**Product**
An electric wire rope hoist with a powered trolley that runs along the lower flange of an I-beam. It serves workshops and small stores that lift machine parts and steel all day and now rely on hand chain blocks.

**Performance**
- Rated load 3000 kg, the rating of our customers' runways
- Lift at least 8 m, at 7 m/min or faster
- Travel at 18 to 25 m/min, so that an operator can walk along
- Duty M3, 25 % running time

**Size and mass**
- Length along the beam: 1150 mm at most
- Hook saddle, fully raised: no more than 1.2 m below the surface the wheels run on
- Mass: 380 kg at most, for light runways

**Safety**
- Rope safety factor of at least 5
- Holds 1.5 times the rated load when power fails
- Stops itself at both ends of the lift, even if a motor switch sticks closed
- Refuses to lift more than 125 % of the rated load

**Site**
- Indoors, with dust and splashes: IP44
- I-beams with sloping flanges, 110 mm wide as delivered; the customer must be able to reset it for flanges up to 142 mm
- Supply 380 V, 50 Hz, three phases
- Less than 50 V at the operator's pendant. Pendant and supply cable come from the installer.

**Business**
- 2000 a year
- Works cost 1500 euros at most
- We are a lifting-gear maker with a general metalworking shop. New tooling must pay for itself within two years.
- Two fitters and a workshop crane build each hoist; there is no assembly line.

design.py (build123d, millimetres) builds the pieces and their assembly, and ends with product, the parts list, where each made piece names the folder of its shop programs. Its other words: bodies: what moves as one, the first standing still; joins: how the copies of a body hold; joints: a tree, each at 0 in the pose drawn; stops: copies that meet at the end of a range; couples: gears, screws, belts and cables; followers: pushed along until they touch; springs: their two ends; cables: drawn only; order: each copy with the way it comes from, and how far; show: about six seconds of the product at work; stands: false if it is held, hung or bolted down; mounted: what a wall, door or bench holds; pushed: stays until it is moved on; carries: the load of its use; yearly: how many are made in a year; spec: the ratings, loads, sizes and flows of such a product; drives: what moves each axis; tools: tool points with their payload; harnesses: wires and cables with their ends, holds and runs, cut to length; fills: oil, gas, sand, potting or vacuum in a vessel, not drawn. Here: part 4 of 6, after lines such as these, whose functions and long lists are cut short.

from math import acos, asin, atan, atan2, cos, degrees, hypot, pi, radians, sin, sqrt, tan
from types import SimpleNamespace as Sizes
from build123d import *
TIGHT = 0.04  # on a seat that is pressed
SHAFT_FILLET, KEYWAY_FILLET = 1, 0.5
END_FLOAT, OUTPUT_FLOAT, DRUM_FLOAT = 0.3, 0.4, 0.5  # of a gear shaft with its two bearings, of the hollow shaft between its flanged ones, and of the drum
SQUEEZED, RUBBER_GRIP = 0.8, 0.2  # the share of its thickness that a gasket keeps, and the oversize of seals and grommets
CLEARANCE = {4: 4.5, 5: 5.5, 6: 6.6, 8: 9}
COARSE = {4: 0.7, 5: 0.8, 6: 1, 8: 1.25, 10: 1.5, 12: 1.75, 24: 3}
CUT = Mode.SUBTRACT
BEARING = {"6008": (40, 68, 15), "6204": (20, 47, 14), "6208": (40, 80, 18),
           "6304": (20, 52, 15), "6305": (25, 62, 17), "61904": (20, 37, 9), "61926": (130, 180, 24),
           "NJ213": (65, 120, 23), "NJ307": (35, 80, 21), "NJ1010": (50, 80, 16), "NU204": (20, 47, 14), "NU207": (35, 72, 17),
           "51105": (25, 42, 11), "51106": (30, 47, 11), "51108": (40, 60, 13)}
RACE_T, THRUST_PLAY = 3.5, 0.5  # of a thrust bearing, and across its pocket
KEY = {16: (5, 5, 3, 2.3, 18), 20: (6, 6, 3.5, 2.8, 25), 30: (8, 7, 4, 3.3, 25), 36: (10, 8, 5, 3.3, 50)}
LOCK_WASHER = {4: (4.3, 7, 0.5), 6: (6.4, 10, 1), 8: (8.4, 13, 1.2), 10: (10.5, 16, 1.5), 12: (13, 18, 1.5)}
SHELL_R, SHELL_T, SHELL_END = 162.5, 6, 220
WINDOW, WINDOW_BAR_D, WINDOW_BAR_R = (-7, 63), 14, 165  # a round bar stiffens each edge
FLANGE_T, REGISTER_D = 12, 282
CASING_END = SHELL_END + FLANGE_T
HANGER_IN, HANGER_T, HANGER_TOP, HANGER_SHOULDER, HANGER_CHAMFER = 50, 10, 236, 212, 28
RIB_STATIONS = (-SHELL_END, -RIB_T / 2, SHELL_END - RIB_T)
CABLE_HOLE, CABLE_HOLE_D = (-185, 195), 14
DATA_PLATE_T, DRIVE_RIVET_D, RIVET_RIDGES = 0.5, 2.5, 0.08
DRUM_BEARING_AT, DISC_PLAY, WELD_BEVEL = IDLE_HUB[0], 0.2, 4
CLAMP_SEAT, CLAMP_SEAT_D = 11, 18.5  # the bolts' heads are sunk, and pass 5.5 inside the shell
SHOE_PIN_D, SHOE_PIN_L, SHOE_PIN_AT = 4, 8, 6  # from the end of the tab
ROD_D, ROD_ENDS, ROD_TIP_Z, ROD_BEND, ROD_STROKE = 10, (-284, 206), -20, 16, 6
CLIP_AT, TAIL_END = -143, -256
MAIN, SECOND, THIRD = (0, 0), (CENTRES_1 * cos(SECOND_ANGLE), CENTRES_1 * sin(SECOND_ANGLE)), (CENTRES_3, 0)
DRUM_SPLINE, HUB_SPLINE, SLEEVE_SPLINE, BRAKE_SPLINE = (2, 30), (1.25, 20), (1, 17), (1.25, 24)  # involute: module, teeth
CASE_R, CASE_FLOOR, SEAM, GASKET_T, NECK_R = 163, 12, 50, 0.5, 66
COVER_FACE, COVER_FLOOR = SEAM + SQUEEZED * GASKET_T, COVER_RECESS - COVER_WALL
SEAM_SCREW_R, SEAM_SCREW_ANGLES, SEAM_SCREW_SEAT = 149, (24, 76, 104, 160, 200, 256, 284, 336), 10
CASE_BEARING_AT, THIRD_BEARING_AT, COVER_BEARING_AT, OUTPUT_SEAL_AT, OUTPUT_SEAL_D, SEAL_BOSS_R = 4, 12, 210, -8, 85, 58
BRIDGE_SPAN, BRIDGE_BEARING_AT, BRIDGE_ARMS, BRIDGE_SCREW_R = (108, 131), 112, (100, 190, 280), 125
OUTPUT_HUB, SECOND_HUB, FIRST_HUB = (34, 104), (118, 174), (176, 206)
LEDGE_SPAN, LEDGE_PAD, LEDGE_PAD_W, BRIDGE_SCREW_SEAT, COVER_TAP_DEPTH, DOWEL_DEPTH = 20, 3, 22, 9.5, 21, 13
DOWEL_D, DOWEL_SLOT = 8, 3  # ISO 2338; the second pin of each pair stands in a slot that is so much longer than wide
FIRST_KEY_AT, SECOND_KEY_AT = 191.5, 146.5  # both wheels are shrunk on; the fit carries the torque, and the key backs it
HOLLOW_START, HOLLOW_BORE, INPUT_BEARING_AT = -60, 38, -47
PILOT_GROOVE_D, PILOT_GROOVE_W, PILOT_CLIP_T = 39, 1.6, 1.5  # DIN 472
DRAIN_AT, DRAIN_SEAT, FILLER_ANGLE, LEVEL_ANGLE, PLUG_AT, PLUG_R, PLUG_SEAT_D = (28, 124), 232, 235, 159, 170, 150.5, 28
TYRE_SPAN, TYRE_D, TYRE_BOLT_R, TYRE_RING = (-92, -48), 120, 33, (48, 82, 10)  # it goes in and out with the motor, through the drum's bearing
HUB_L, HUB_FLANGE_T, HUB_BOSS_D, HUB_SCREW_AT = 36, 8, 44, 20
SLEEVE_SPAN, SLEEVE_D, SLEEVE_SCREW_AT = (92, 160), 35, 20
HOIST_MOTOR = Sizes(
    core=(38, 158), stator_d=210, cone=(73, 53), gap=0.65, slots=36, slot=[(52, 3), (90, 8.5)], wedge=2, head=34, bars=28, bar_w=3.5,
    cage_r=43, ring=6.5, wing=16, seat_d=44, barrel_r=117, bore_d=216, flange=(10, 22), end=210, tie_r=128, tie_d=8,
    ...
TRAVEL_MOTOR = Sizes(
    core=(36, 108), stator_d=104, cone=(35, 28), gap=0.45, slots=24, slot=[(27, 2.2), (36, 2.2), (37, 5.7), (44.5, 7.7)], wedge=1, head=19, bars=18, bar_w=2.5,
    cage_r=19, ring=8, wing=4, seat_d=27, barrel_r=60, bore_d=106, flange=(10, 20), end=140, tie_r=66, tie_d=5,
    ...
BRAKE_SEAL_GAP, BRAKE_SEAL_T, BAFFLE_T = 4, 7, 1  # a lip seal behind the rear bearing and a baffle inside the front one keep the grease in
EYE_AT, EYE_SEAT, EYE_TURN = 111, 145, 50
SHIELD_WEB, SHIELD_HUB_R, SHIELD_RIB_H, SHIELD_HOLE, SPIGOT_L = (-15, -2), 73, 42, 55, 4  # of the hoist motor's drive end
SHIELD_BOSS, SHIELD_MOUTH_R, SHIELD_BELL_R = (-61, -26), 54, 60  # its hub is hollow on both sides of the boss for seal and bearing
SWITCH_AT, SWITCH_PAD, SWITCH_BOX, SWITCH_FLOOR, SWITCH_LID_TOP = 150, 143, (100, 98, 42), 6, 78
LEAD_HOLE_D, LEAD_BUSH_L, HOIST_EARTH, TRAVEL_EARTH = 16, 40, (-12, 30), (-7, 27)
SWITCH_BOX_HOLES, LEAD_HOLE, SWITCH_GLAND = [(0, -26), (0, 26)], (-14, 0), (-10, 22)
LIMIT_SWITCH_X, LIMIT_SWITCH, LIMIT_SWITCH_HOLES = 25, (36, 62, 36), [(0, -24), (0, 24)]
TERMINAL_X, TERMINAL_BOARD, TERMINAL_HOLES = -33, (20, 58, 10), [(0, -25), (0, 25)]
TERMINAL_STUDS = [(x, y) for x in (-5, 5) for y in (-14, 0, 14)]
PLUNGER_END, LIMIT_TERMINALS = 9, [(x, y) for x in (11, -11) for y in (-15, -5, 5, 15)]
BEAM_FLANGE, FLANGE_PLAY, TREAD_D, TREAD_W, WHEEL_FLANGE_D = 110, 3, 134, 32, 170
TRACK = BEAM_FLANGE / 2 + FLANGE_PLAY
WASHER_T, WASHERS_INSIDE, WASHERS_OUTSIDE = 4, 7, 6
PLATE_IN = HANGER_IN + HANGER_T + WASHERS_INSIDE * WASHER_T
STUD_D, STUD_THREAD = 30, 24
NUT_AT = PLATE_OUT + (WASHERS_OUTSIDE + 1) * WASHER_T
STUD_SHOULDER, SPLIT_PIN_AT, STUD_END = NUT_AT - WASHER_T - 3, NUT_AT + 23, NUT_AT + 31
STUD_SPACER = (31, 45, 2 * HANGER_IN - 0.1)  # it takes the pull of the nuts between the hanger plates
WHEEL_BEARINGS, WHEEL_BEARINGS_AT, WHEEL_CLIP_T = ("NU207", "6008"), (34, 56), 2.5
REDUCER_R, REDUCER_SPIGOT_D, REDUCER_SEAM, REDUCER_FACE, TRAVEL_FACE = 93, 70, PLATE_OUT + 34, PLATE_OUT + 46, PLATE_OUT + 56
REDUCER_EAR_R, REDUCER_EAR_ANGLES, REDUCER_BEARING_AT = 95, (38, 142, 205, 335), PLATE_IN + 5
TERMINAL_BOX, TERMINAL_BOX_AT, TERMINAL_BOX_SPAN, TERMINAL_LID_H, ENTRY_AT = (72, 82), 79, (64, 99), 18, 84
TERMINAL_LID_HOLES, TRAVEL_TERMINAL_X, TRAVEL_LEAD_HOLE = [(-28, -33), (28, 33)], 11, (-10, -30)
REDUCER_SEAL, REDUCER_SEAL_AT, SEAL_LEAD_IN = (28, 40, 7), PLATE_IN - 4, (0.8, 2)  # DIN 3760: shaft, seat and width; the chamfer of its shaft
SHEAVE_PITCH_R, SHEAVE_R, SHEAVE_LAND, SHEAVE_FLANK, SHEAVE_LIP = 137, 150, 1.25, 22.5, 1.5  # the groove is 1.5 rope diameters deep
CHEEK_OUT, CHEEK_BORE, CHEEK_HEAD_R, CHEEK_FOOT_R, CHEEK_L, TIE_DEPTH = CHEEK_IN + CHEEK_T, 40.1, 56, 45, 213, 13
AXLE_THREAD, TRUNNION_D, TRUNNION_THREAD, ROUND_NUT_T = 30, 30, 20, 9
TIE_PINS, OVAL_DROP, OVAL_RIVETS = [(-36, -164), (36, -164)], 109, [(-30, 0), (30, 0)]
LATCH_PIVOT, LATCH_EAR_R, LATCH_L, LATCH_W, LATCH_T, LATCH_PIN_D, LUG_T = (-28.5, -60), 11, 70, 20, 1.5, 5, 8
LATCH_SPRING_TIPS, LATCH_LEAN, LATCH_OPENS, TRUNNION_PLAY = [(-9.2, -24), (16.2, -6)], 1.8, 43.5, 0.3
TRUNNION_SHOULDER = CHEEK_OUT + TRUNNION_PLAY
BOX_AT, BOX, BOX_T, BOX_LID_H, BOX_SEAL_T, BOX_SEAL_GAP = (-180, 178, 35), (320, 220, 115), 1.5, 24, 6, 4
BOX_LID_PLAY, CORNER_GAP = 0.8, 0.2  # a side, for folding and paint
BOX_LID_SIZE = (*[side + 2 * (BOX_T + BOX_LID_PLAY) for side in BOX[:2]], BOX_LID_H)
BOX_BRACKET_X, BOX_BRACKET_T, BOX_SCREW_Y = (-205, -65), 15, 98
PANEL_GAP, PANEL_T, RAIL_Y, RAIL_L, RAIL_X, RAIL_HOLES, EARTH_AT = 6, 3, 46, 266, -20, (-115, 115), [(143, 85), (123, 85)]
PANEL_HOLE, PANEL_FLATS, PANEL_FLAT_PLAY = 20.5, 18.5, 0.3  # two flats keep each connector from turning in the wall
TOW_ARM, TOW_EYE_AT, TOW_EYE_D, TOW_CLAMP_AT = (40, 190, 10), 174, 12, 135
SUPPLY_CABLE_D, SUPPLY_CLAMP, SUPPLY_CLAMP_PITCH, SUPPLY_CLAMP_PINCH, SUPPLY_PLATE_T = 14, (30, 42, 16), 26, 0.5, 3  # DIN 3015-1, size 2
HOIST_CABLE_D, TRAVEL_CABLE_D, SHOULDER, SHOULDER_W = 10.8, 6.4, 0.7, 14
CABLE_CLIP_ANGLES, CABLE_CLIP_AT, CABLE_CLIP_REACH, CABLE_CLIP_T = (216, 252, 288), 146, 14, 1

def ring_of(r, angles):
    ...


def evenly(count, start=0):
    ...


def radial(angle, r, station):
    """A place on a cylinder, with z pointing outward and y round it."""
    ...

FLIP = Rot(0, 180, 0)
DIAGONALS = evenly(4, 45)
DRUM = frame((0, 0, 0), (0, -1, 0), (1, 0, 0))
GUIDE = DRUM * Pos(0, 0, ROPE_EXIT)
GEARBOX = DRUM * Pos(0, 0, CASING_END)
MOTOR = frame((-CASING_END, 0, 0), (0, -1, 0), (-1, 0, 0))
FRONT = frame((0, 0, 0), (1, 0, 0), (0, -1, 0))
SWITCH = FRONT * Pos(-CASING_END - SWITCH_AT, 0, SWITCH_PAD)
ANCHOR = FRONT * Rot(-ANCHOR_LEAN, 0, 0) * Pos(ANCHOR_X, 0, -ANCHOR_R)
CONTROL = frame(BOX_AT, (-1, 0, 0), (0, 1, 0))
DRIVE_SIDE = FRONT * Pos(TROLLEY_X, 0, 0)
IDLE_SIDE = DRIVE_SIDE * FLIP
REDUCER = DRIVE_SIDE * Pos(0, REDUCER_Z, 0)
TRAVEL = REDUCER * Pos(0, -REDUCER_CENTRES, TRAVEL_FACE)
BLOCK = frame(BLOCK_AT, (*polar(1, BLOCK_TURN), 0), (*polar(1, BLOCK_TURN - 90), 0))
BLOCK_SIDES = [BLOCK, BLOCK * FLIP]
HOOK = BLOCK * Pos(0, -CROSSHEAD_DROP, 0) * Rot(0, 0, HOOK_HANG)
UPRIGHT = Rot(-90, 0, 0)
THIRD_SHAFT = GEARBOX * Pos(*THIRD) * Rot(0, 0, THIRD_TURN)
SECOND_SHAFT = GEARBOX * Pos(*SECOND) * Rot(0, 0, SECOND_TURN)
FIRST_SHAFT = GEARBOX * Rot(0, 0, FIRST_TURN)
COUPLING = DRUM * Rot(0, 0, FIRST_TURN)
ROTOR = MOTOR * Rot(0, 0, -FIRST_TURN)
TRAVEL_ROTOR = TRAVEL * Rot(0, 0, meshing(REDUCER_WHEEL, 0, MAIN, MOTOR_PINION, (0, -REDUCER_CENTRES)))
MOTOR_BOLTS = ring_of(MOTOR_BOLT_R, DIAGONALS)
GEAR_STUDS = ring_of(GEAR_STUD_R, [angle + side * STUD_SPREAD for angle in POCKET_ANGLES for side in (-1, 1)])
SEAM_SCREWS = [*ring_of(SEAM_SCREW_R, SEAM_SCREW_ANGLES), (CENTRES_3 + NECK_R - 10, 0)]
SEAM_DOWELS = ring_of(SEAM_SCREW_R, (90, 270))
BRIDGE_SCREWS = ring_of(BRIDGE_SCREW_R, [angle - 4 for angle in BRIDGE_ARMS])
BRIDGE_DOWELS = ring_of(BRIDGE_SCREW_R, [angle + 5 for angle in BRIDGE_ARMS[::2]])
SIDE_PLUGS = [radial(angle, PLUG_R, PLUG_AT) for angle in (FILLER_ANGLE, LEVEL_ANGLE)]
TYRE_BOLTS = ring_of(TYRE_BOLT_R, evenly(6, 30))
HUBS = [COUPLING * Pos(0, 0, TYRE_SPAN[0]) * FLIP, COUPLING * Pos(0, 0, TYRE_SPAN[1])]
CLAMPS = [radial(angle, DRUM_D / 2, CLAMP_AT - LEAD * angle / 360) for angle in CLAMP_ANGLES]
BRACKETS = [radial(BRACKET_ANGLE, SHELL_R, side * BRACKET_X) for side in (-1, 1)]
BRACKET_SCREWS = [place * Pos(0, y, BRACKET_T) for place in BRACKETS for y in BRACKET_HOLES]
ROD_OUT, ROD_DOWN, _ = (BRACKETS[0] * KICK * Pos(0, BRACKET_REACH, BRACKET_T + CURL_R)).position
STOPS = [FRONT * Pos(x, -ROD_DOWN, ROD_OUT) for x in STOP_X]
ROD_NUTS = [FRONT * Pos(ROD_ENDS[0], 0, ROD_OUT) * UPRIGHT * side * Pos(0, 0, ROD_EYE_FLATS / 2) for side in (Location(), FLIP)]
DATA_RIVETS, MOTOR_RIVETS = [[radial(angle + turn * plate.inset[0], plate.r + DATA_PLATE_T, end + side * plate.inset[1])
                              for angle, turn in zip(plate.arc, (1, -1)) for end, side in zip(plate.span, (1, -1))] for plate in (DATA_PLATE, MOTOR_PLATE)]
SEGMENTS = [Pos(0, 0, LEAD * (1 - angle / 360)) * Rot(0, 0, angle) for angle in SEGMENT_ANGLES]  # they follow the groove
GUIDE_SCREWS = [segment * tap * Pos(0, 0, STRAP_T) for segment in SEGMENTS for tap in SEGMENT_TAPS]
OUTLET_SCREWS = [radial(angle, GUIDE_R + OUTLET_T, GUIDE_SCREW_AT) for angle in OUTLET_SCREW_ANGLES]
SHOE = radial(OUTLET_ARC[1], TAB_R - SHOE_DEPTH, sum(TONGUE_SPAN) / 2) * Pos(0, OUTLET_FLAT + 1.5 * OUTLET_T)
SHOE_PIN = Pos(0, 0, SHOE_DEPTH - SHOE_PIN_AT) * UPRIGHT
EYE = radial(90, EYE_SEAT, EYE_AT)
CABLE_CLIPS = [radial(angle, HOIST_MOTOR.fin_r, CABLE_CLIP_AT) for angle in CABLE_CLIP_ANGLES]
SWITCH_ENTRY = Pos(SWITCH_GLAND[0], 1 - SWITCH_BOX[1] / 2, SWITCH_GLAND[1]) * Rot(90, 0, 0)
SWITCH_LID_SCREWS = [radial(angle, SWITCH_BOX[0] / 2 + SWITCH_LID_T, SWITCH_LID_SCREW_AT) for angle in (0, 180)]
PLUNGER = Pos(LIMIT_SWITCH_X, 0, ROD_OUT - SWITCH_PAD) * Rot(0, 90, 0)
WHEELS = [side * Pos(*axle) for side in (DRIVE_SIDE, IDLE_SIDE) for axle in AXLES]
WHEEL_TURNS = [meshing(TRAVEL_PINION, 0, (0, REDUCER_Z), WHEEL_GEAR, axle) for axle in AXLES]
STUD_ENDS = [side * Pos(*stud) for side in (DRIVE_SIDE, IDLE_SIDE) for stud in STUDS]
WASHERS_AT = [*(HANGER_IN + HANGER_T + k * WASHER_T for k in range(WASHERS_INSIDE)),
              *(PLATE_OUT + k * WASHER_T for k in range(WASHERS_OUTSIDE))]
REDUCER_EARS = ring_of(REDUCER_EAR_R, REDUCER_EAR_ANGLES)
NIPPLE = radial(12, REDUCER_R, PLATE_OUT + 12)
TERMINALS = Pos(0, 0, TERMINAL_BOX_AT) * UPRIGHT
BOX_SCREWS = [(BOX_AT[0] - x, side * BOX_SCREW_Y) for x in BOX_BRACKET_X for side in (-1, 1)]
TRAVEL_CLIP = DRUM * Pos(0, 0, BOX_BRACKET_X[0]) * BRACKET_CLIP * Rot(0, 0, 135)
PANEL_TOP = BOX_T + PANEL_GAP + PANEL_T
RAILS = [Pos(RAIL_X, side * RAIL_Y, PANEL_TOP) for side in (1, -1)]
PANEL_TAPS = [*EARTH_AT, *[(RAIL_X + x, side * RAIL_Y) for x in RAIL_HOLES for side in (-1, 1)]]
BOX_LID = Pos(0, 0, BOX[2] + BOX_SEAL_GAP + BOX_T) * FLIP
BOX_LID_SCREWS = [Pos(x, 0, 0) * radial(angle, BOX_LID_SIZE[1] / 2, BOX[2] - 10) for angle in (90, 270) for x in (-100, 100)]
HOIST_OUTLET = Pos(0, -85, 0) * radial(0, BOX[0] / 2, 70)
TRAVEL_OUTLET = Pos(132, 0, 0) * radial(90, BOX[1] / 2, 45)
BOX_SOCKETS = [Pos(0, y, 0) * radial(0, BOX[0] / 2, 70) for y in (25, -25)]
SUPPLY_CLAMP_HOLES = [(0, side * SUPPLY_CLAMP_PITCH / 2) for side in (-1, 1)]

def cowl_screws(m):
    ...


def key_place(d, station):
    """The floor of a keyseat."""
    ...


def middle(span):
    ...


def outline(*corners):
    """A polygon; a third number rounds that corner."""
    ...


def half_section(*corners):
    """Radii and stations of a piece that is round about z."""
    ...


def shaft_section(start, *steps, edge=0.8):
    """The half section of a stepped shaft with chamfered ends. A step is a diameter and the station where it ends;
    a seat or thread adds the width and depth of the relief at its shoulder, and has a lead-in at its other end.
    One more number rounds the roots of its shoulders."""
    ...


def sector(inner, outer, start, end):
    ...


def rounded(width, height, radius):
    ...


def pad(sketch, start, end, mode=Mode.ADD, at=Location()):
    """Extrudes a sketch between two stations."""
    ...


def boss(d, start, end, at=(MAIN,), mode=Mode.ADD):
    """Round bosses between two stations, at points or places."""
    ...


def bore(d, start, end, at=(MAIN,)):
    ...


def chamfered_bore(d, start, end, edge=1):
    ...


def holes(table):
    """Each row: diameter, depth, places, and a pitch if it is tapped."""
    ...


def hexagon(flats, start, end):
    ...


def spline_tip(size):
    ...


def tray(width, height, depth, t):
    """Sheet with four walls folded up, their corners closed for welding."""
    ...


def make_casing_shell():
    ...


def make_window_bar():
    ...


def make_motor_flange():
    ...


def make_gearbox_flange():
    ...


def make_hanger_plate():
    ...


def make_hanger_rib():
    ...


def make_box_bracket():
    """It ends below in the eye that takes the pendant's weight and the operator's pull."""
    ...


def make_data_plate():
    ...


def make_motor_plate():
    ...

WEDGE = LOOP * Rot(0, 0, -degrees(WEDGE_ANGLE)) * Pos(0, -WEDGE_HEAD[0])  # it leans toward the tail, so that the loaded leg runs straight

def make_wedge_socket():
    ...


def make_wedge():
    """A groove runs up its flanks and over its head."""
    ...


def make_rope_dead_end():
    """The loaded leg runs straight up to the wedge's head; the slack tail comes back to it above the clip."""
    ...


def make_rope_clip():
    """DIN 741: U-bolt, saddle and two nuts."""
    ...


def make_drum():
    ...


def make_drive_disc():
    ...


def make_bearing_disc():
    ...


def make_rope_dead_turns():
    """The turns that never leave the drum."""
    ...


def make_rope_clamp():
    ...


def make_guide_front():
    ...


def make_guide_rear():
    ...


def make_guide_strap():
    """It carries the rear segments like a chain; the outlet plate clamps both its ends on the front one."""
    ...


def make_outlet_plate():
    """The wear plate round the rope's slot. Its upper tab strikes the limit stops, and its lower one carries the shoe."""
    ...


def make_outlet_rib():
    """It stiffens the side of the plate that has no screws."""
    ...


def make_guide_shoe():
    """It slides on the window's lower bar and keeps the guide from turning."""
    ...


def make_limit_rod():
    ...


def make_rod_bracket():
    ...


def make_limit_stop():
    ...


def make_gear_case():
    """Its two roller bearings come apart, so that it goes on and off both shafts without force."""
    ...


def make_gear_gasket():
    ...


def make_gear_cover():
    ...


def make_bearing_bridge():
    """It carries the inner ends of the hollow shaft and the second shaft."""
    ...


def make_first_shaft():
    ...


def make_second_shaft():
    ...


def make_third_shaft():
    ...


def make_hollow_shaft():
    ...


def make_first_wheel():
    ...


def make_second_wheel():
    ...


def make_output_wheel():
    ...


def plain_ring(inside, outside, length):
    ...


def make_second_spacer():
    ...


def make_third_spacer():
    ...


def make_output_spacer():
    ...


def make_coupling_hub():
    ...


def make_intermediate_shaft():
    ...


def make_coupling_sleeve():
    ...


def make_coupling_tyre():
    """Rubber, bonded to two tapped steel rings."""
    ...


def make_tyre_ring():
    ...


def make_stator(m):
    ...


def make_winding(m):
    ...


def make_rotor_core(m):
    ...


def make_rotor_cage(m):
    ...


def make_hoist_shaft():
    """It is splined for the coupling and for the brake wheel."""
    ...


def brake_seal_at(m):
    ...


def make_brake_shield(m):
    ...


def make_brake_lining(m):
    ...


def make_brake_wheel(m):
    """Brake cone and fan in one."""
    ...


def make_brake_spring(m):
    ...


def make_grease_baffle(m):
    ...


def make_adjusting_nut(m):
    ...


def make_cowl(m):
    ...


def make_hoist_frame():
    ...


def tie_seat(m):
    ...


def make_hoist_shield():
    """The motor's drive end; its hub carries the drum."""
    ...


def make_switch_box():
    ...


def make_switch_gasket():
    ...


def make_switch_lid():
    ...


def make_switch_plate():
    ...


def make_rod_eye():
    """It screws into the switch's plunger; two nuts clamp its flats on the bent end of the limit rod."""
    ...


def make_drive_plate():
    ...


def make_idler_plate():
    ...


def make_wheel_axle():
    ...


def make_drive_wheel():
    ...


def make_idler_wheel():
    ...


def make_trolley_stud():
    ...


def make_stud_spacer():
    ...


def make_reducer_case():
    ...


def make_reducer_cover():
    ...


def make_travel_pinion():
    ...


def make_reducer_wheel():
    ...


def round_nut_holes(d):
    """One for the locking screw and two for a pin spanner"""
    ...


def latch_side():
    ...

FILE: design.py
def make_latch():
    """A channel with two ears; its back rests inside the hook's point."""
    back, half, t = -LATCH_EAR_R, LATCH_W / 2, LATCH_T
    with BuildPart() as part:
        extrude(Plane.XZ * outline((15, -half), (back, -half, 2 * t), (back, half, 2 * t), (15, half), (15, half - t), (back + t, half - t, t),
                                   (back + t, t - half, t), (15, t - half)), LATCH_L, both=True)
        extrude(latch_side(), half, both=True, mode=Mode.INTERSECT)
        bore(LATCH_PIN_D + 0.2, -half, half)
    return part.part


def make_latch_spring():
    """Three coils beside the lug; one leg lies in the latch, the other on the hook's neck."""
    with BuildPart() as part:
        boss(8, 0, 3.5)
        for (x, y), z in zip(LATCH_SPRING_TIPS, (3, 0.6)):
            root = Vector(x, y).normalized() * 3.5
            boss(1, 0, (Vector(x, y) - root).length, [Location(Plane(root + Vector(0, 0, z - 0.05), z_dir=root))])
        bore(6, 0, 3.5)
    return part.part

# ================================================================ Control box
def control_box_holes():
    return [(6.6, 3, at(Location(), BOX_T, BOX_SCREWS)), (PANEL_HOLE, 3, [HOIST_OUTLET]), (16.5, 3, [TRAVEL_OUTLET]), (3.3, 5, BOX_LID_SCREWS)]


def flatted(d, flats):
    with BuildSketch(mode=Mode.PRIVATE) as sketch:
        Circle(d / 2)
        Rectangle(2 * d, flats, mode=Mode.INTERSECT)
    return sketch.sketch


def connector_hole():
    return flatted(PANEL_HOLE, PANEL_FLATS + PANEL_FLAT_PLAY)


def make_control_box():
    with BuildPart() as part:
        tray(*BOX, BOX_T)
        holes(control_box_holes())
        for place in BOX_SOCKETS:
            pad(connector_hole(), -2 * BOX_T, 1, CUT, place)
    return part.part


def control_lid_holes():
    return [(4.8, 3, [BOX_LID.inverse() * place for place in BOX_LID_SCREWS])]


def make_control_lid():
    with BuildPart() as part:
        tray(*BOX_LID_SIZE, BOX_T)
        holes(control_lid_holes())
    return part.part


def make_lid_seal():
    """It fills the lid, so that the edge of the box lands on it wherever the lid sits in its play."""
    with BuildPart() as part:
        with BuildSketch():
            RectangleRounded(BOX[0] + 2 * BOX_LID_PLAY, BOX[1] + 2 * BOX_LID_PLAY, 1)
            RectangleRounded(BOX[0] - 16, BOX[1] - 16, 3, mode=CUT)
        extrude(amount=BOX_SEAL_T)
    return part.part


def make_mounting_plate():
    with BuildPart() as part:
        extrude(rounded(BOX[0] - 14, BOX[1] - 8, 5), PANEL_T)
        bore(6.6, 0, PANEL_T, BOX_SCREWS)
        bore(5, 0, PANEL_T, PANEL_TAPS)
    return part.part


def tow_arm_holes():
    return [(6, TOW_ARM[2] + 4, at(Pos(0, TOW_CLAMP_AT), 0, SUPPLY_CLAMP_HOLES), COARSE[6])]


def make_tow_arm():
    width, length, t = TOW_ARM
    with BuildPart() as part:
        pad(outline((-width / 2, 0), (width / 2, 0), (width / 2, length, 12), (-width / 2, length, 12)), -t, 0)
        bore(TOW_EYE_D, -t, 0, [(0, TOW_EYE_AT)])
        holes(tow_arm_holes())
    return part.part


def make_rail():
    """EN 60715, 35 x 7.5."""
    half = [(13.5, 0), (13.5, 6.5), (17.5, 6.5), (17.5, 7.5), (12.5, 7.5), (12.5, 1)]
    with BuildPart() as part:
        extrude(Plane.YZ * outline(*half, *[(-y, z) for y, z in half[::-1]]), RAIL_L / 2, both=True)
        bore(5.5, 0, 1, [(x, 0) for x in RAIL_HOLES])
    return part.part


def make_rail_unit(width, height, depth, entries):
    """Switchgear that clips onto the rail, with a row of spring terminals on each shoulder; an entry takes one wire."""
    half = [(17.55, 7.5), (17.55, 6.45), (16.9, 6.45), (17.6, 4), (height / 2, 4), (height / 2, SHOULDER * depth),
            (height / 2 - SHOULDER_W, SHOULDER * depth), (height / 2 - SHOULDER_W, depth)]
    with BuildPart() as part:
        extrude(Plane.YZ * outline(*half, *[(-y, z) for y, z in half[::-1]]), width / 2, both=True)
        with Locations((0, 0, SHOULDER * depth)), GridLocations(width / entries, height - SHOULDER_W, entries, 2):
            Hole(2.2, 4)
    return part.part


# ================================================================ Bought parts
def make_bearing_ring(name, outer):
    inside, outside, width = BEARING[name]
    race = inside + (0.24 if name.startswith("NU") else 0.32) * (outside - inside)
    with BuildPart() as part:
        add(plain_ring(race + 0.1, outside, width) if outer else plain_ring(inside, race, width))
        if name == WHEEL_BEARINGS[1] and not outer:
            chamfered_bore(inside, 0, width, SHAFT_FILLET)
    return part.part


def make_thrust_ring(name, seat):
    """The seat with its balls, or the race that turns."""
    inside, outside, height = BEARING[name]
    return plain_ring(inside + 2, outside, height - RACE_T) if seat else plain_ring(inside, outside, RACE_T)


def make_screw(d, length, kind):
    head_d, head_h = {"hex": {6: (10, 4), 8: (13, 5.3), 12: (18, 7.5)},
                      "socket": {4: (7, 4), 5: (8.5, 5), 6: (10, 6), 8: (13, 8), 10: (16, 10)},
                      "pan": {4: (8, 3.1), 4.2: (8, 3.1), 5: (9.5, 3.7), 6: (12, 4.6)}, "button": {5: (9.5, 2.75), 6: (10.5, 3.3), 10: (17.5, 5.5)}}[kind][d]
    with BuildPart() as part:
        revolve(half_section((0, -length), (d / 2 - 0.5, -length), (d / 2, 0.5 - length), (d / 2, 0), (0, 0)), Axis.Z)
        if kind == "hex":
            hexagon(head_d, 0, head_h)
        else:
            revolve(half_section((0, 0), (head_d / 2, 0), (head_d / 2, head_h, head_h * (0.1 if kind == "socket" else 0.7)), (0, head_h)), Axis.Z)
            with BuildSketch(Plane.XY.offset(head_h)):
                if kind == "pan":
                    Rectangle(0.9 * d, 0.2 * d)
                    Rectangle(0.2 * d, 0.9 * d)
                else:
                    RegularPolygon(0.38 * d, 6, major_radius=False)
            extrude(amount=-0.55 * head_h, mode=CUT)
    return part.part


def make_lock_washer(d):
    return plain_ring(*LOCK_WASHER[d])


def make_lip_seal(shaft, seat, width):
    return plain_ring(shaft, seat + RUBBER_GRIP, width)


def make_spring_pin(d, length):
    return make_circlip(0.6 * d, d + TIGHT, length)


def make_set_screw(d, length):
    with BuildPart() as part:
        revolve(shaft_section(-length, (d, 0), edge=0.5), Axis.Z)
        pad(outline(*ring_of(0.29 * d, evenly(6))), -0.6 * d, 0, CUT)
    return part.part


def make_pin(d, start, end):
    with BuildPart() as part:
        revolve(shaft_section(start, (d, end), edge=0.6), Axis.Z)
    return part.part


def make_nut(d, flats, height):
    with BuildPart() as part:
        hexagon(flats, 0, height)
        bore(d, 0, height)
    return part.part


def make_castle_nut():
    """DIN 935 M24."""
    with BuildPart() as part:
        hexagon(36, 0, 19)
        boss(34, 19, 27)
        bore(STUD_THREAD, 0, 27)
        with BuildSketch(Plane.XY.offset(19)), PolarLocations(0, 3, 90):
            Rectangle(40, 5.5)
        extrude(amount=8, mode=CUT)
    return part.part


def make_split_pin():
    """Its legs are spread once it is in."""
    with BuildPart() as part:
        boss(4.6, -18, 19)
        pad(outline((-1.5, -17.5), (1.5, -17.5), (6, -21), (4.6, -22.8), (0, -19.2), (-4.6, -22.8), (-6, -21)), -1.7, 1.7, at=Rot(90, 0, 0))
        boss(9, -2, 2, [Pos(0, 0, 22) * Rot(0, 90, 0)])
        bore(4, -3, 3, [Pos(0, 0, 22) * Rot(0, 90, 0)])
    return part.part


def make_rivet(d, grip, heads):
    with BuildPart() as part:
        boss(d, -grip, 0)
        for face, way in ((0, 1), (-grip, -1))[:heads]:
            revolve(half_section((0, face), (0.875 * d, face), (0.875 * d, face + way * 0.6 * d, 0.58 * d), (0, face + way * 0.6 * d)), Axis.Z)
    return part.part


def make_key(d):
    width, height, _, _, length = KEY[d]
    with BuildPart() as part:
        with BuildSketch():
            SlotOverall(length, width)
        extrude(amount=height)
        chamfer(part.faces().filter_by(Plane.XY).edges(), KEYWAY_FILLET)
    return part.part


def make_circlip(inside, outside, thickness):
    with BuildPart() as part:
        extrude(sector(inside / 2, outside / 2, 12, 348), thickness)
    return part.part


def make_hub_cap():
    seat = BEARING[WHEEL_BEARINGS[0]][1]
    with BuildPart() as part:
        revolve(shaft_section(0, (seat + 0.15, 7)), Axis.Z)
        bore(seat - 2, 1, 7)
    return part.part


def make_plug(vented):
    with BuildPart() as part:
        boss(16, -9, 0)
        boss(22, 0, 2)
        hexagon(17, 2, 8)
        if vented:
            boss(14, 8, 15)
            bore(4, -9, 12)
            bore(2, -8, 8, [Pos(0, 0, 10.5) * UPRIGHT])
    return part.part


def make_gland(thread, flats, cable):
    with BuildPart() as part:
        revolve(half_section((0, -8), (thread / 2, -8), (thread / 2, 6), (flats / 2 + 1, 6), (flats / 2 + 1, flats + 6, 2), (0, flats + 6)), Axis.Z)
        hexagon(flats, 0, 4)
        bore(cable, -8, flats + 6)
    return part.part


def make_blanking_plug():
    with BuildPart() as part:
        boss(16, -7, 0)
        boss(20, 0, 2)
        pad(outline(*ring_of(5.8, evenly(6))), -4, 2, CUT)
    return part.part


def make_panel_socket():
    with BuildPart() as part:
        pad(flatted(20, PANEL_FLATS), -8, 0)
        hexagon(27, 0, 4)
        boss(23, 4, 22)
        bore(19, 10, 22)
    return part.part


def make_grommet(d, hole, grip, rim):
    with BuildPart() as part:
        boss(d + RUBBER_GRIP, 0, grip)
        boss(d + rim, grip, grip + 2)
        bore(hole, 0, grip + 2)
    return part.part


def clip_eye(d):
    return Pos(-CABLE_CLIP_REACH, 0, d / 2 + CABLE_CLIP_T + 0.2) * UPRIGHT


def make_cable_clip(d):
    with BuildPart() as part:
        pad(outline((-CABLE_CLIP_REACH, -6), (6, -6, 4), (6, 6, 4), (-CABLE_CLIP_REACH, 6)), 0, CABLE_CLIP_T)
        boss(d + 2 * CABLE_CLIP_T, -6, 6, [clip_eye(d)])
        bore(d, -6, 6, [clip_eye(d)])
        bore(5.3, 0, CABLE_CLIP_T)
    return part.part


def supply_clamp_layer(height):
    pad(rounded(*SUPPLY_CLAMP[:2], 3), 0, height)
    bore(CLEARANCE[6], 0, height, SUPPLY_CLAMP_HOLES)


def make_supply_clamp():
    """One of two halves; shut, they pinch the cable's jacket."""
    with BuildPart() as part:
        supply_clamp_layer(SUPPLY_CLAMP[2])
        bore(SUPPLY_CABLE_D, -SUPPLY_CLAMP[0], SUPPLY_CLAMP[0], [Pos(0, 0, -SUPPLY_CLAMP_PINCH) * Rot(0, 90, 0)])
    return part.part


def make_supply_clamp_plate():
    with BuildPart() as part:
        supply_clamp_layer(SUPPLY_PLATE_T)
    return part.part


def make_grease_nipple():
    with BuildPart() as part:
        revolve(half_section((0, -5), (3, -5), (3, 4), (2, 7), (3.25, 9.5, 1.5), (2, 12), (0, 12)), Axis.Z)
        hexagon(7, 0, 3)
    return part.part


def make_eye_bolt():
    """DIN 580 M8."""
    with BuildPart() as part:
        revolve(half_section((0, -13), (4, -13), (4, 0), (10, 0), (9, 6), (0, 6)), Axis.Z)
        with Locations(Pos(0, 0, 18.5) * UPRIGHT):
            Torus(14, 4)
    return part.part


def make_limit_switch():
    """Each way it opens two of the motor's phases, and in lifting first a contact for the coil; springs centre the plunger."""
    with BuildPart() as part:
        extrude(rounded(*LIMIT_SWITCH[:2], 3), LIMIT_SWITCH[2])
        axis = Pos(-LIMIT_SWITCH_X, 0, -SWITCH_FLOOR) * PLUNGER
        bore(10.1, -PLUNGER_END - ROD_STROKE, PLUNGER_END + ROD_STROKE, [axis])
        bore(8.2, 0, LIMIT_SWITCH[0], [axis])
        bore(4.5, 0, LIMIT_SWITCH[2], LIMIT_SWITCH_HOLES)
        bore(4, LIMIT_SWITCH[2] - 3, LIMIT_SWITCH[2], LIMIT_TERMINALS)
        bore(9, TERMINAL_BOARD[2], LIMIT_SWITCH[2], LIMIT_SWITCH_HOLES)
    return part.part


def make_limit_plunger():
    with BuildPart() as part:
        boss(10, -PLUNGER_END, PLUNGER_END)
        bore(5, PLUNGER_END - 10, PLUNGER_END)
    return part.part


def make_terminal_board():
    with BuildPart() as part:
        extrude(rounded(*TERMINAL_BOARD[:2], 3), TERMINAL_BOARD[2])
        boss(7, TERMINAL_BOARD[2], TERMINAL_BOARD[2] + 3, TERMINAL_STUDS)
        boss(4, TERMINAL_BOARD[2], TERMINAL_BOARD[2] + 12, TERMINAL_STUDS)
        bore(4.5, 0, TERMINAL_BOARD[2], TERMINAL_HOLES)
    return part.part


# ================================================================ Assembly
def at(place, station, points=(MAIN,)):
    return [place * Pos(x, y, station) for x, y in points]


def put(piece, places):
    return [place * piece for place in places]


def on_washers(d, places):
    return [place * Pos(0, 0, LOCK_WASHER[d][2]) for place in places]


HM, TM = HOIST_MOTOR, TRAVEL_MOTOR
CLAMP_SEATS = [DRUM * place * Pos(0, 0, CLAMP_SEAT) for place in CLAMPS]
STUD_SEATS, MOTOR_SEATS = at(GEARBOX, CASE_FLOOR, GEAR_STUDS), at(MOTOR, HM.flange[1], MOTOR_BOLTS)
BRIDGE_SEATS = [place * FLIP for place in at(GEARBOX, BRIDGE_SPAN[0] + BRIDGE_SCREW_SEAT, BRIDGE_SCREWS)]
TYRE_SEATS = [place for hub in HUBS for place in at(hub, HUB_FLANGE_T, TYRE_BOLTS)]
HOIST_LOCKS, TRAVEL_LOCKS = [at(rotor, m.hub[1] + m.nut_t, ring_of(m.lock_r, DIAGONALS)) for rotor, m in ((ROTOR, HM), (TRAVEL_ROTOR, TM))]
MOTOR_EARTHS = [SWITCH * Pos(*HOIST_EARTH, SWITCH_FLOOR), TRAVEL * TERMINALS * Pos(*TRAVEL_EARTH, TERMINAL_BOX_SPAN[0])]
PANEL_EARTHS = at(CONTROL, PANEL_TOP, EARTH_AT)
LIMIT_UNIT = SWITCH * Pos(LIMIT_SWITCH_X, 0, SWITCH_FLOOR)
BOARDS = [SWITCH * Pos(TERMINAL_X, 0, SWITCH_FLOOR), TRAVEL * TERMINALS * Pos(TRAVEL_TERMINAL_X, 0, TERMINAL_BOX_SPAN[0])]
TERMINAL_LID = TRAVEL * TERMINALS * Pos(0, 0, TERMINAL_BOX_SPAN[1])
WHEEL_MIDDLES = [place * Pos(0, 0, WHEEL_BEARINGS_AT[1] - WHEEL_CLIP_T) for place in WHEELS]
OVAL = BLOCK * Pos(0, -OVAL_DROP, CHEEK_OUT)
AXLE_NUTS = [side * Pos(0, 0, CHEEK_OUT) for side in BLOCK_SIDES]
TRUNNION_NUTS = [HOOK * side * Pos(0, 0, TRUNNION_SHOULDER) for side in (Location(), FLIP)]
NUT_LOCKS = [nut * round_nut_holes(d)[0] * Pos(0, 0, 8) for nuts, d in ((AXLE_NUTS, AXLE_THREAD), (TRUNNION_NUTS, TRUNNION_THREAD)) for nut in nuts]
LID_SEATS = [*[SWITCH * place for place in SWITCH_LID_SCREWS], *at(TERMINAL_LID, TERMINAL_LID_H, TERMINAL_LID_HOLES), *[CONTROL * place for place in BOX_LID_SCREWS]]
CLIPS = [*[MOTOR * place for place in CABLE_CLIPS], TRAVEL_CLIP]
# Switchgear: rail, place along it, width, height, depth, wire entries in a row
SWITCHGEAR = {"Main contactor": (0, -110, 45, 77, 86, 8), "Travel contactors": (0, -41, 90, 77, 86, 16), "Load limiter": (0, 23, 35, 77, 86, 6),
              "Hoist contactors": (0, 87, 90, 77, 86, 16), "Control transformer": (1, -94, 78, 76, 85, 4), "Fuse holder": (1, -45, 18, 78, 62, 1),
              "Trolley breaker": (1, -12, 45, 89, 78, 6), "Motor breaker": (1, 35, 45, 89, 78, 6), "Terminal strip": (1, 96, 73, 50, 48, 14)}
# Bearings by duty: size, and for each copy its place, the body of its inner ring and the body of its outer ring
BEARINGS = {
    "Drum bearing": ("61926", [(DRUM * Pos(0, 0, DRUM_BEARING_AT), "frame", "drum")]),
    "Output bearing": ("NJ213", [(GEARBOX * Pos(0, 0, CASE_BEARING_AT), "drum", "frame")]),
    "Bridge bearing": ("NJ1010", [(GEARBOX * Pos(0, 0, BRIDGE_BEARING_AT), "drum", "frame")]),
    "Pilot bearing": ("61904", [(GEARBOX * Pos(0, 0, INPUT_BEARING_AT), "first shaft", "drum")]),
    "First bearing": ("6204", [(GEARBOX * Pos(0, 0, COVER_BEARING_AT), "first shaft", "frame")]),
    "Second bearing": ("6304", [(GEARBOX * Pos(*SECOND, z), "second shaft", "frame") for z in (COVER_BEARING_AT, BRIDGE_BEARING_AT)]),
    "Third bearing": ("6305", [(GEARBOX * Pos(*THIRD, COVER_BEARING_AT), "third shaft", "frame")]),
    "Pinion bearing": ("NJ307", [(GEARBOX * Pos(*THIRD, THIRD_BEARING_AT), "third shaft", "frame")]),
    "Hoist roller bearing": (HM.roller, [(MOTOR * Pos(0, 0, z), "hoist rotor", "frame") for z in (HM.front_bearing, HM.rear_bearing)]),
    "Travel roller bearing": (TM.roller, [(TRAVEL * Pos(0, 0, z), "travel rotor", "frame") for z in (TM.front_bearing, TM.rear_bearing)]),
    "Reducer bearing": ("6204", [(REDUCER * Pos(0, 0, z), "travel pinion", "frame") for z in (REDUCER_BEARING_AT, REDUCER_SEAM)]),
    **{duty: (size, [(place * Pos(0, 0, z), "frame", f"wheel {k}") for k, place in enumerate(WHEELS, 1)])
       for duty, size, z in zip(("Tread bearing", "Wheel bearing"), WHEEL_BEARINGS, WHEEL_BEARINGS_AT)},
    "Sheave bearing": ("6208", [(side * Pos(0, 0, SHEAVE_LAND), "block", "sheave") for side in BLOCK_SIDES]),
}


def rings(duty, outer, shift=0):
    size, copies = BEARINGS[duty]
    return put(make_bearing_ring(size, outer), [copy[0] * Pos(0, 0, shift) for copy in copies])


def on_rail(name):
    rail, x, *sizes = SWITCHGEAR[name]
    return CONTROL * RAILS[rail] * Pos(x, 0, 0) * make_rail_unit(*sizes)


def roller_clips(m, place):
    _, outside, width = BEARING[m.roller]
    return put(make_circlip(outside - 6, m.clip_d, m.clip_t), [place * Pos(0, 0, z + width) for z in (m.front_bearing + BAFFLE_T, m.rear_bearing)])


if __name__ == "__main__":
    assembly = Compound(children=[
        DRUM * make_casing_shell(),  # Casing shell-1
        *put(make_window_bar(), at(DRUM, 0, ring_of(WINDOW_BAR_R, WINDOW))),  # Window bar
        DRUM * Pos(0, 0, -CASING_END) * make_motor_flange(),  # Motor flange-1
        DRUM * Pos(0, 0, SHELL_END) * make_gearbox_flange(),  # Gearbox flange-1
        *put(make_hanger_plate(), at(FRONT, HANGER_IN) + at(FRONT, -HANGER_IN - HANGER_T)),  # Hanger plate
        *put(make_hanger_rib(), [DRUM * Pos(0, 0, z) for z in RIB_STATIONS]),  # Hanger rib
        *put(make_box_bracket(), [DRUM * Pos(0, 0, z) for z in BOX_BRACKET_X]),  # Box bracket
        DRUM * make_data_plate(),  # Data plate-1
        *put(make_rivet(DRIVE_RIVET_D + RIVET_RIDGES, 5, 1), [DRUM * p for p in DATA_RIVETS] + at(OVAL, DATA_PLATE_T, OVAL_RIVETS)
             + [MOTOR * p for p in MOTOR_RIVETS]),  # Drive rivet
        *put(make_grommet(CABLE_HOLE_D, TRAVEL_CABLE_D, HANGER_T, 4), [FRONT * Pos(*CABLE_HOLE) * side * Pos(0, 0, HANGER_IN) for side in (Location(), FLIP)]),  # Grommet
        ANCHOR * make_wedge_socket(),  # Wedge socket-1
        ANCHOR * WEDGE * make_wedge(),  # Wedge-1
        ANCHOR * make_rope_dead_end(),  # Rope dead end-1
        ANCHOR * Pos(0, CLIP_AT, 0) * make_rope_clip(),  # Rope clip-1

        DRUM * make_drum(),  # Drum-1
        DRUM * make_drive_disc(),  # Drive disc-1
        DRUM * make_bearing_disc(),  # Bearing disc-1
        *rings("Drum bearing", False),  # Drum bearing inner
        *rings("Drum bearing", True),  # Drum bearing outer
        DRUM * make_rope_dead_turns(),  # Rope dead turns-1
        *put(make_rope_clamp(), [DRUM * p for p in CLAMPS]),  # Rope clamp
        *put(make_lock_washer(10), CLAMP_SEATS),  # Clamp washer
        *put(make_screw(10, 30, "button"), on_washers(10, CLAMP_SEATS)),  # Clamp bolt

        GUIDE * make_guide_front(),  # Guide front-1
        *put(make_guide_rear(), [GUIDE * p for p in SEGMENTS]),  # Guide rear
        GUIDE * make_guide_strap(),  # Guide strap-1
        *put(make_screw(5, 8, "button"), [GUIDE * p for p in GUIDE_SCREWS]),  # Guide screw
        GUIDE * make_outlet_plate(),  # Outlet plate-1
        GUIDE * make_outlet_rib(),  # Outlet rib-1
        GUIDE * SHOE * make_guide_shoe(),  # Guide shoe-1
        GUIDE * SHOE * SHOE_PIN * Pos(0, 0, -SHOE_PIN_L / 2) * make_spring_pin(SHOE_PIN_D, SHOE_PIN_L),  # Shoe pin-1
        *put(make_screw(6, 12, "socket"), [GUIDE * p for p in OUTLET_SCREWS]),  # Outlet screw
        FRONT * Pos(0, -ROD_DOWN, ROD_OUT) * make_limit_rod(),  # Limit rod-1
        *put(make_nut(ROD_D, 16, 5), ROD_NUTS),  # Rod nut
        *put(make_rod_bracket(), [DRUM * p for p in BRACKETS]),  # Rod bracket
        *put(make_screw(5, 8, "pan"), [DRUM * p for p in BRACKET_SCREWS]),  # Bracket screw
        *put(make_limit_stop(), STOPS),  # Limit stop
        *put(make_screw(5, 10, "pan"), [p * UPRIGHT * Pos(0, 0, ROD_D / 2 + 10) for p in STOPS]),  # Stop screw

        *put(make_pin(10, -FLANGE_T, 25), at(GEARBOX, 0, GEAR_STUDS)),  # Gearbox stud
        *put(make_lock_washer(10), STUD_SEATS),  # Gearbox washer
        *put(make_nut(10, 16, 8.4), on_washers(10, STUD_SEATS)),  # Gearbox nut
        GEARBOX * make_gear_case(),  # Gear case-1
        GEARBOX * Pos(0, 0, SEAM) * make_gear_gasket(),  # Gear gasket-1
        GEARBOX * make_gear_cover(),  # Gear cover-1
        *put(make_screw(8, 55, "socket"), [p * FLIP for p in at(GEARBOX, SEAM_SCREW_SEAT, SEAM_SCREWS)]),  # Cover screw
        *put(make_pin(DOWEL_D, 0, 20), at(GEARBOX, COVER_FACE - 8, SEAM_DOWELS) + at(GEARBOX, BRIDGE_SPAN[1] - 10, BRIDGE_DOWELS)),  # Dowel
        GEARBOX * make_bearing_bridge(),  # Bearing bridge-1
        *put(make_lock_washer(10), BRIDGE_SEATS),  # Bridge washer
        *put(make_screw(10, 30, "socket"), on_washers(10, BRIDGE_SEATS)),  # Bridge screw
        GEARBOX * SIDE_PLUGS[0] * make_plug(True),  # Filler plug-1
        *put(make_plug(False), [GEARBOX * SIDE_PLUGS[1], GEARBOX * Pos(*DRAIN_AT, DRAIN_SEAT)]),  # Oil plug
        FIRST_SHAFT * make_first_shaft(),  # First shaft-1
        SECOND_SHAFT * make_second_shaft(),  # Second shaft-1
        SECOND_SHAFT * make_first_wheel(),  # First wheel-1
        SECOND_SHAFT * Pos(0, 0, FIRST_HUB[1]) * make_second_spacer(),  # Second spacer-1
        THIRD_SHAFT * make_third_shaft(),  # Third shaft-1
        THIRD_SHAFT * make_second_wheel(),  # Second wheel-1
        THIRD_SHAFT * Pos(0, 0, SECOND_HUB[1]) * make_third_spacer(),  # Third spacer-1
        SECOND_SHAFT * key_place(30, FIRST_KEY_AT) * make_key(30),  # Key 8-1
        THIRD_SHAFT * key_place(36, SECOND_KEY_AT) * make_key(36),  # Key 10-1
        GEARBOX * make_hollow_shaft(),  # Hollow shaft-1
        GEARBOX * make_output_wheel(),  # Output wheel-1
        GEARBOX * Pos(0, 0, OUTPUT_HUB[1]) * make_output_spacer(),  # Output spacer-1
        *rings("Output bearing", False),  # Output bearing inner
        *rings("Output bearing", True),  # Output bearing outer
        *rings("Bridge bearing", False),  # Bridge bearing inner
        *rings("Bridge bearing", True, OUTPUT_FLOAT),  # Bridge bearing outer
        *rings("Pilot bearing", False),  # Pilot bearing inner
        *rings("Pilot bearing", True),  # Pilot bearing outer
        *rings("First bearing", False),  # First bearing inner
        *rings("First bearing", True),  # First bearing outer
        *rings("Second bearing", False),  # Second bearing inner
        *rings("Second bearing", True),  # Second bearing outer
        *rings("Third bearing", False),  # Third bearing inner
        *rings("Third bearing", True),  # Third bearing outer
        *rings("Pinion bearing", False),  # Pinion bearing inner
        *rings("Pinion bearing", True),  # Pinion bearing outer
        GEARBOX * Pos(0, 0, OUTPUT_SEAL_AT) * make_lip_seal(65, OUTPUT_SEAL_D, 10),  # Output seal-1
        GEARBOX * Pos(0, 0, HOLLOW_START) * make_lip_seal(*BEARING["61904"][:2], 7),  # Input seal-1
        GEARBOX * Pos(0, 0, INPUT_BEARING_AT - PILOT_CLIP_T) * make_circlip(32, PILOT_GROOVE_D, PILOT_CLIP_T),  # Pilot circlip-1

        COUPLING * Pos(0, 0, SLEEVE_SPAN[0]) * make_coupling_sleeve(),  # Coupling sleeve-1

        COUPLING * make_intermediate_shaft(),  # Intermediate shaft-1
        *put(make_coupling_hub(), HUBS),  # Coupling hub
        COUPLING * Pos(0, 0, TYRE_SPAN[0]) * make_coupling_tyre(),  # Coupling tyre-1
        *put(make_tyre_ring(), [hub * FLIP for hub in HUBS]),  # Tyre ring
        *put(make_lock_washer(8), TYRE_SEATS),  # Tyre washer
        *put(make_screw(8, 20, "hex"), on_washers(8, TYRE_SEATS)),  # Tyre bolt
        *put(make_set_screw(6, 8), [HUBS[1] * radial(0, spline_tip(HUB_SPLINE) + 8, HUB_SCREW_AT),
                                    COUPLING * radial(0, spline_tip(SLEEVE_SPLINE) + 8, SLEEVE_SPAN[0] + SLEEVE_SCREW_AT)]),  # Set screw

        MOTOR * make_hoist_frame(),  # Hoist motor frame-1
        MOTOR * make_hoist_shield(),  # Hoist drive shield-1
        MOTOR * make_brake_shield(HM),  # Hoist brake shield-1
        MOTOR * make_stator(HM),  # Hoist stator-1
        *put(make_set_screw(6, 8), [place * radial(270, m.stator_d / 2 + 8, middle(m.core)) for place, m in ((MOTOR, HM), (TRAVEL, TM))]),  # Stator screw
        MOTOR * make_winding(HM),  # Hoist winding-1
        ROTOR * make_hoist_shaft(),  # Hoist motor shaft-1
        ROTOR * make_rotor_core(HM),  # Hoist rotor core-1
        ROTOR * make_rotor_cage(HM),  # Hoist rotor cage-1
        MOTOR * Pos(0, 0, HM.core[1]) * make_brake_spring(HM),  # Hoist brake spring-1
        MOTOR * Pos(0, 0, HM.thrust_at) * make_thrust_ring(HM.thrust, False),  # Hoist thrust race-1
        MOTOR * Pos(0, 0, HM.thrust_at + RACE_T) * make_thrust_ring(HM.thrust, True),  # Hoist thrust seat-1
        ROTOR * make_brake_wheel(HM),  # Hoist brake wheel-1
        ROTOR * make_brake_lining(HM),  # Hoist brake lining-1
        ROTOR * Pos(0, 0, HM.hub[1]) * make_adjusting_nut(HM),  # Hoist adjusting nut-1
        *put(make_lock_washer(6), HOIST_LOCKS),  # Hoist lock washer
        *put(make_screw(6, 25, "hex"), on_washers(6, HOIST_LOCKS)),  # Hoist lock screw
        MOTOR * make_cowl(HM),  # Hoist cowl-1
        *put(make_screw(6, 12, "pan"), [MOTOR * p for p in cowl_screws(HM)]),  # Hoist cowl screw
        *put(make_screw(8, 20, "socket"), [p * FLIP for p in at(MOTOR, tie_seat(HM), ring_of(HM.tie_r, evenly(4)))]),  # Hoist shield screw
        *put(make_screw(8, 25, "socket"), at(MOTOR, HM.end + HM.ear_t, ring_of(HM.ear_r, HM.ear_angles))),  # Hoist brake screw
        *rings("Hoist roller bearing", False),  # Hoist roller bearing inner
        *rings("Hoist roller bearing", True),  # Hoist roller bearing outer
        *roller_clips(HM, MOTOR),  # Hoist circlip
        MOTOR * Pos(0, 0, SHIELD_BOSS[0]) * make_lip_seal(35, SHIELD_HOLE, 8),  # Hoist motor seal-1
        MOTOR * Pos(0, 0, HM.front_bearing + BEARING[HM.roller][2]) * make_grease_baffle(HM),  # Hoist grease baffle-1
        MOTOR * Pos(0, 0, brake_seal_at(HM)) * make_lip_seal(*BEARING[HM.roller][:2], BRAKE_SEAL_T),  # Hoist brake seal-1
        *put(make_lock_washer(12), MOTOR_SEATS),  # Motor washer
        *put(make_screw(12, 35, "hex"), on_washers(12, MOTOR_SEATS)),  # Motor bolt
        MOTOR * EYE * Rot(0, 0, EYE_TURN) * make_eye_bolt(),  # Eye bolt-1
        MOTOR * make_motor_plate(),  # Motor plate-1
        *put(make_cable_clip(HOIST_CABLE_D), CLIPS[:-1]),  # Cable clip
        TRAVEL_CLIP * make_cable_clip(TRAVEL_CABLE_D),  # Travel cable clip-1
        *put(make_screw(5, 8, "pan"), [p * Pos(0, 0, CABLE_CLIP_T) for p in CLIPS]),  # Clip screw
        SWITCH * make_switch_gasket(),  # Switch gasket-1
        SWITCH * Pos(*LEAD_HOLE, SWITCH_FLOOR - LEAD_BUSH_L) * make_grommet(LEAD_HOLE_D, LEAD_HOLE_D - 2, LEAD_BUSH_L, 1.5),  # Lead bush-1
        SWITCH * make_switch_box(),  # Switch box-1
        *put(make_screw(6, 16, "socket"), at(SWITCH, SWITCH_FLOOR, SWITCH_BOX_HOLES)),  # Switch box screw
        SWITCH * make_switch_lid(),  # Switch lid-1
        SWITCH * Pos(0, 0, SWITCH_LID_TOP) * make_switch_plate(),  # Switch plate-1
        *put(make_screw(4, 6, "pan"), on_washers(4, LID_SEATS[:2]) + [TRAVEL * p for p in cowl_screws(TM)]),  # Cap screw
        LIMIT_UNIT * make_limit_switch(),  # Limit switch-1
        SWITCH * PLUNGER * make_limit_plunger(),  # Limit plunger-1
        SWITCH * PLUNGER * make_rod_eye(),  # Rod eye-1
        *put(make_terminal_board(), BOARDS),  # Terminal board
        *put(make_screw(4, 16, "pan"), at(LIMIT_UNIT, TERMINAL_BOARD[2], LIMIT_SWITCH_HOLES)
             + [p for board in BOARDS for p in at(board, TERMINAL_BOARD[2], TERMINAL_HOLES)]),  # Board screw
        *put(make_lock_washer(4), MOTOR_EARTHS),  # Frame earth washer
        *put(make_screw(4, 6, "pan"), on_washers(4, MOTOR_EARTHS)),  # Frame earth screw
        *put(make_gland(20, 24, HOIST_CABLE_D), [SWITCH * SWITCH_ENTRY, CONTROL * HOIST_OUTLET]),  # Hoist gland

        DRIVE_SIDE * Pos(0, 0, PLATE_IN) * make_drive_plate(),  # Drive plate-1
        IDLE_SIDE * Pos(0, 0, PLATE_IN) * make_idler_plate(),  # Idler plate-1
        *put(make_wheel_axle(), WHEELS),  # Wheel axle
        *put(make_drive_wheel(), [place * Rot(0, 0, turn) for place, turn in zip(WHEELS, WHEEL_TURNS)]),  # Drive wheel
        *put(make_idler_wheel(), WHEELS[2:]),  # Idler wheel
        *rings("Tread bearing", False),  # Tread bearing inner
        *rings("Tread bearing", True),  # Tread bearing outer
        *rings("Wheel bearing", False),  # Wheel bearing inner
        *rings("Wheel bearing", True),  # Wheel bearing outer
        *put(make_circlip(33, 42, 1.5), [p * Pos(0, 0, WHEEL_BEARINGS_AT[0] - 1.5) for p in WHEELS]),  # Wheel circlip
        *put(make_circlip(61, 71, WHEEL_CLIP_T), WHEEL_MIDDLES),  # Hub circlip
        *put(plain_ring(35.1, 45, WHEEL_CLIP_T), [p * Pos(0, 0, z) for z in (0, -WHEEL_CLIP_T) for p in WHEEL_MIDDLES]),  # Hub washer
        *put(make_hub_cap(), [p * Pos(0, 0, TRACK - TREAD_W) for p in WHEELS]),  # Hub cap
        *put(make_trolley_stud(), STUD_ENDS[:2]),  # Trolley stud
        *put(make_stud_spacer(), [p * Pos(0, 0, -STUD_SPACER[2] / 2) for p in STUD_ENDS[:2]]),  # Stud spacer
        *put(plain_ring(31, 56, WASHER_T), [p * Pos(0, 0, z) for z in WASHERS_AT for p in STUD_ENDS]),  # Track washer
        *put(plain_ring(25, 44, WASHER_T), [p * Pos(0, 0, NUT_AT - WASHER_T) for p in STUD_ENDS]),  # Stud washer
        *put(make_castle_nut(), [p * Pos(0, 0, NUT_AT) for p in STUD_ENDS]),  # Castle nut
        *put(make_split_pin(), [p * Pos(0, 0, SPLIT_PIN_AT) * UPRIGHT for p in STUD_ENDS]),  # Split pin
        REDUCER * make_reducer_case(),  # Reducer case-1
        REDUCER * Pos(0, 0, REDUCER_SEAL_AT) * make_lip_seal(*REDUCER_SEAL),  # Reducer seal-1
        REDUCER * make_reducer_cover(),  # Reducer cover-1
        *put(make_screw(8, 60, "socket"), at(REDUCER, REDUCER_FACE - 3, REDUCER_EARS)),  # Reducer screw
        REDUCER * NIPPLE * make_grease_nipple(),  # Grease nipple-1
        REDUCER * make_travel_pinion(),  # Travel pinion-1
        REDUCER * make_reducer_wheel(),  # Reducer wheel-1
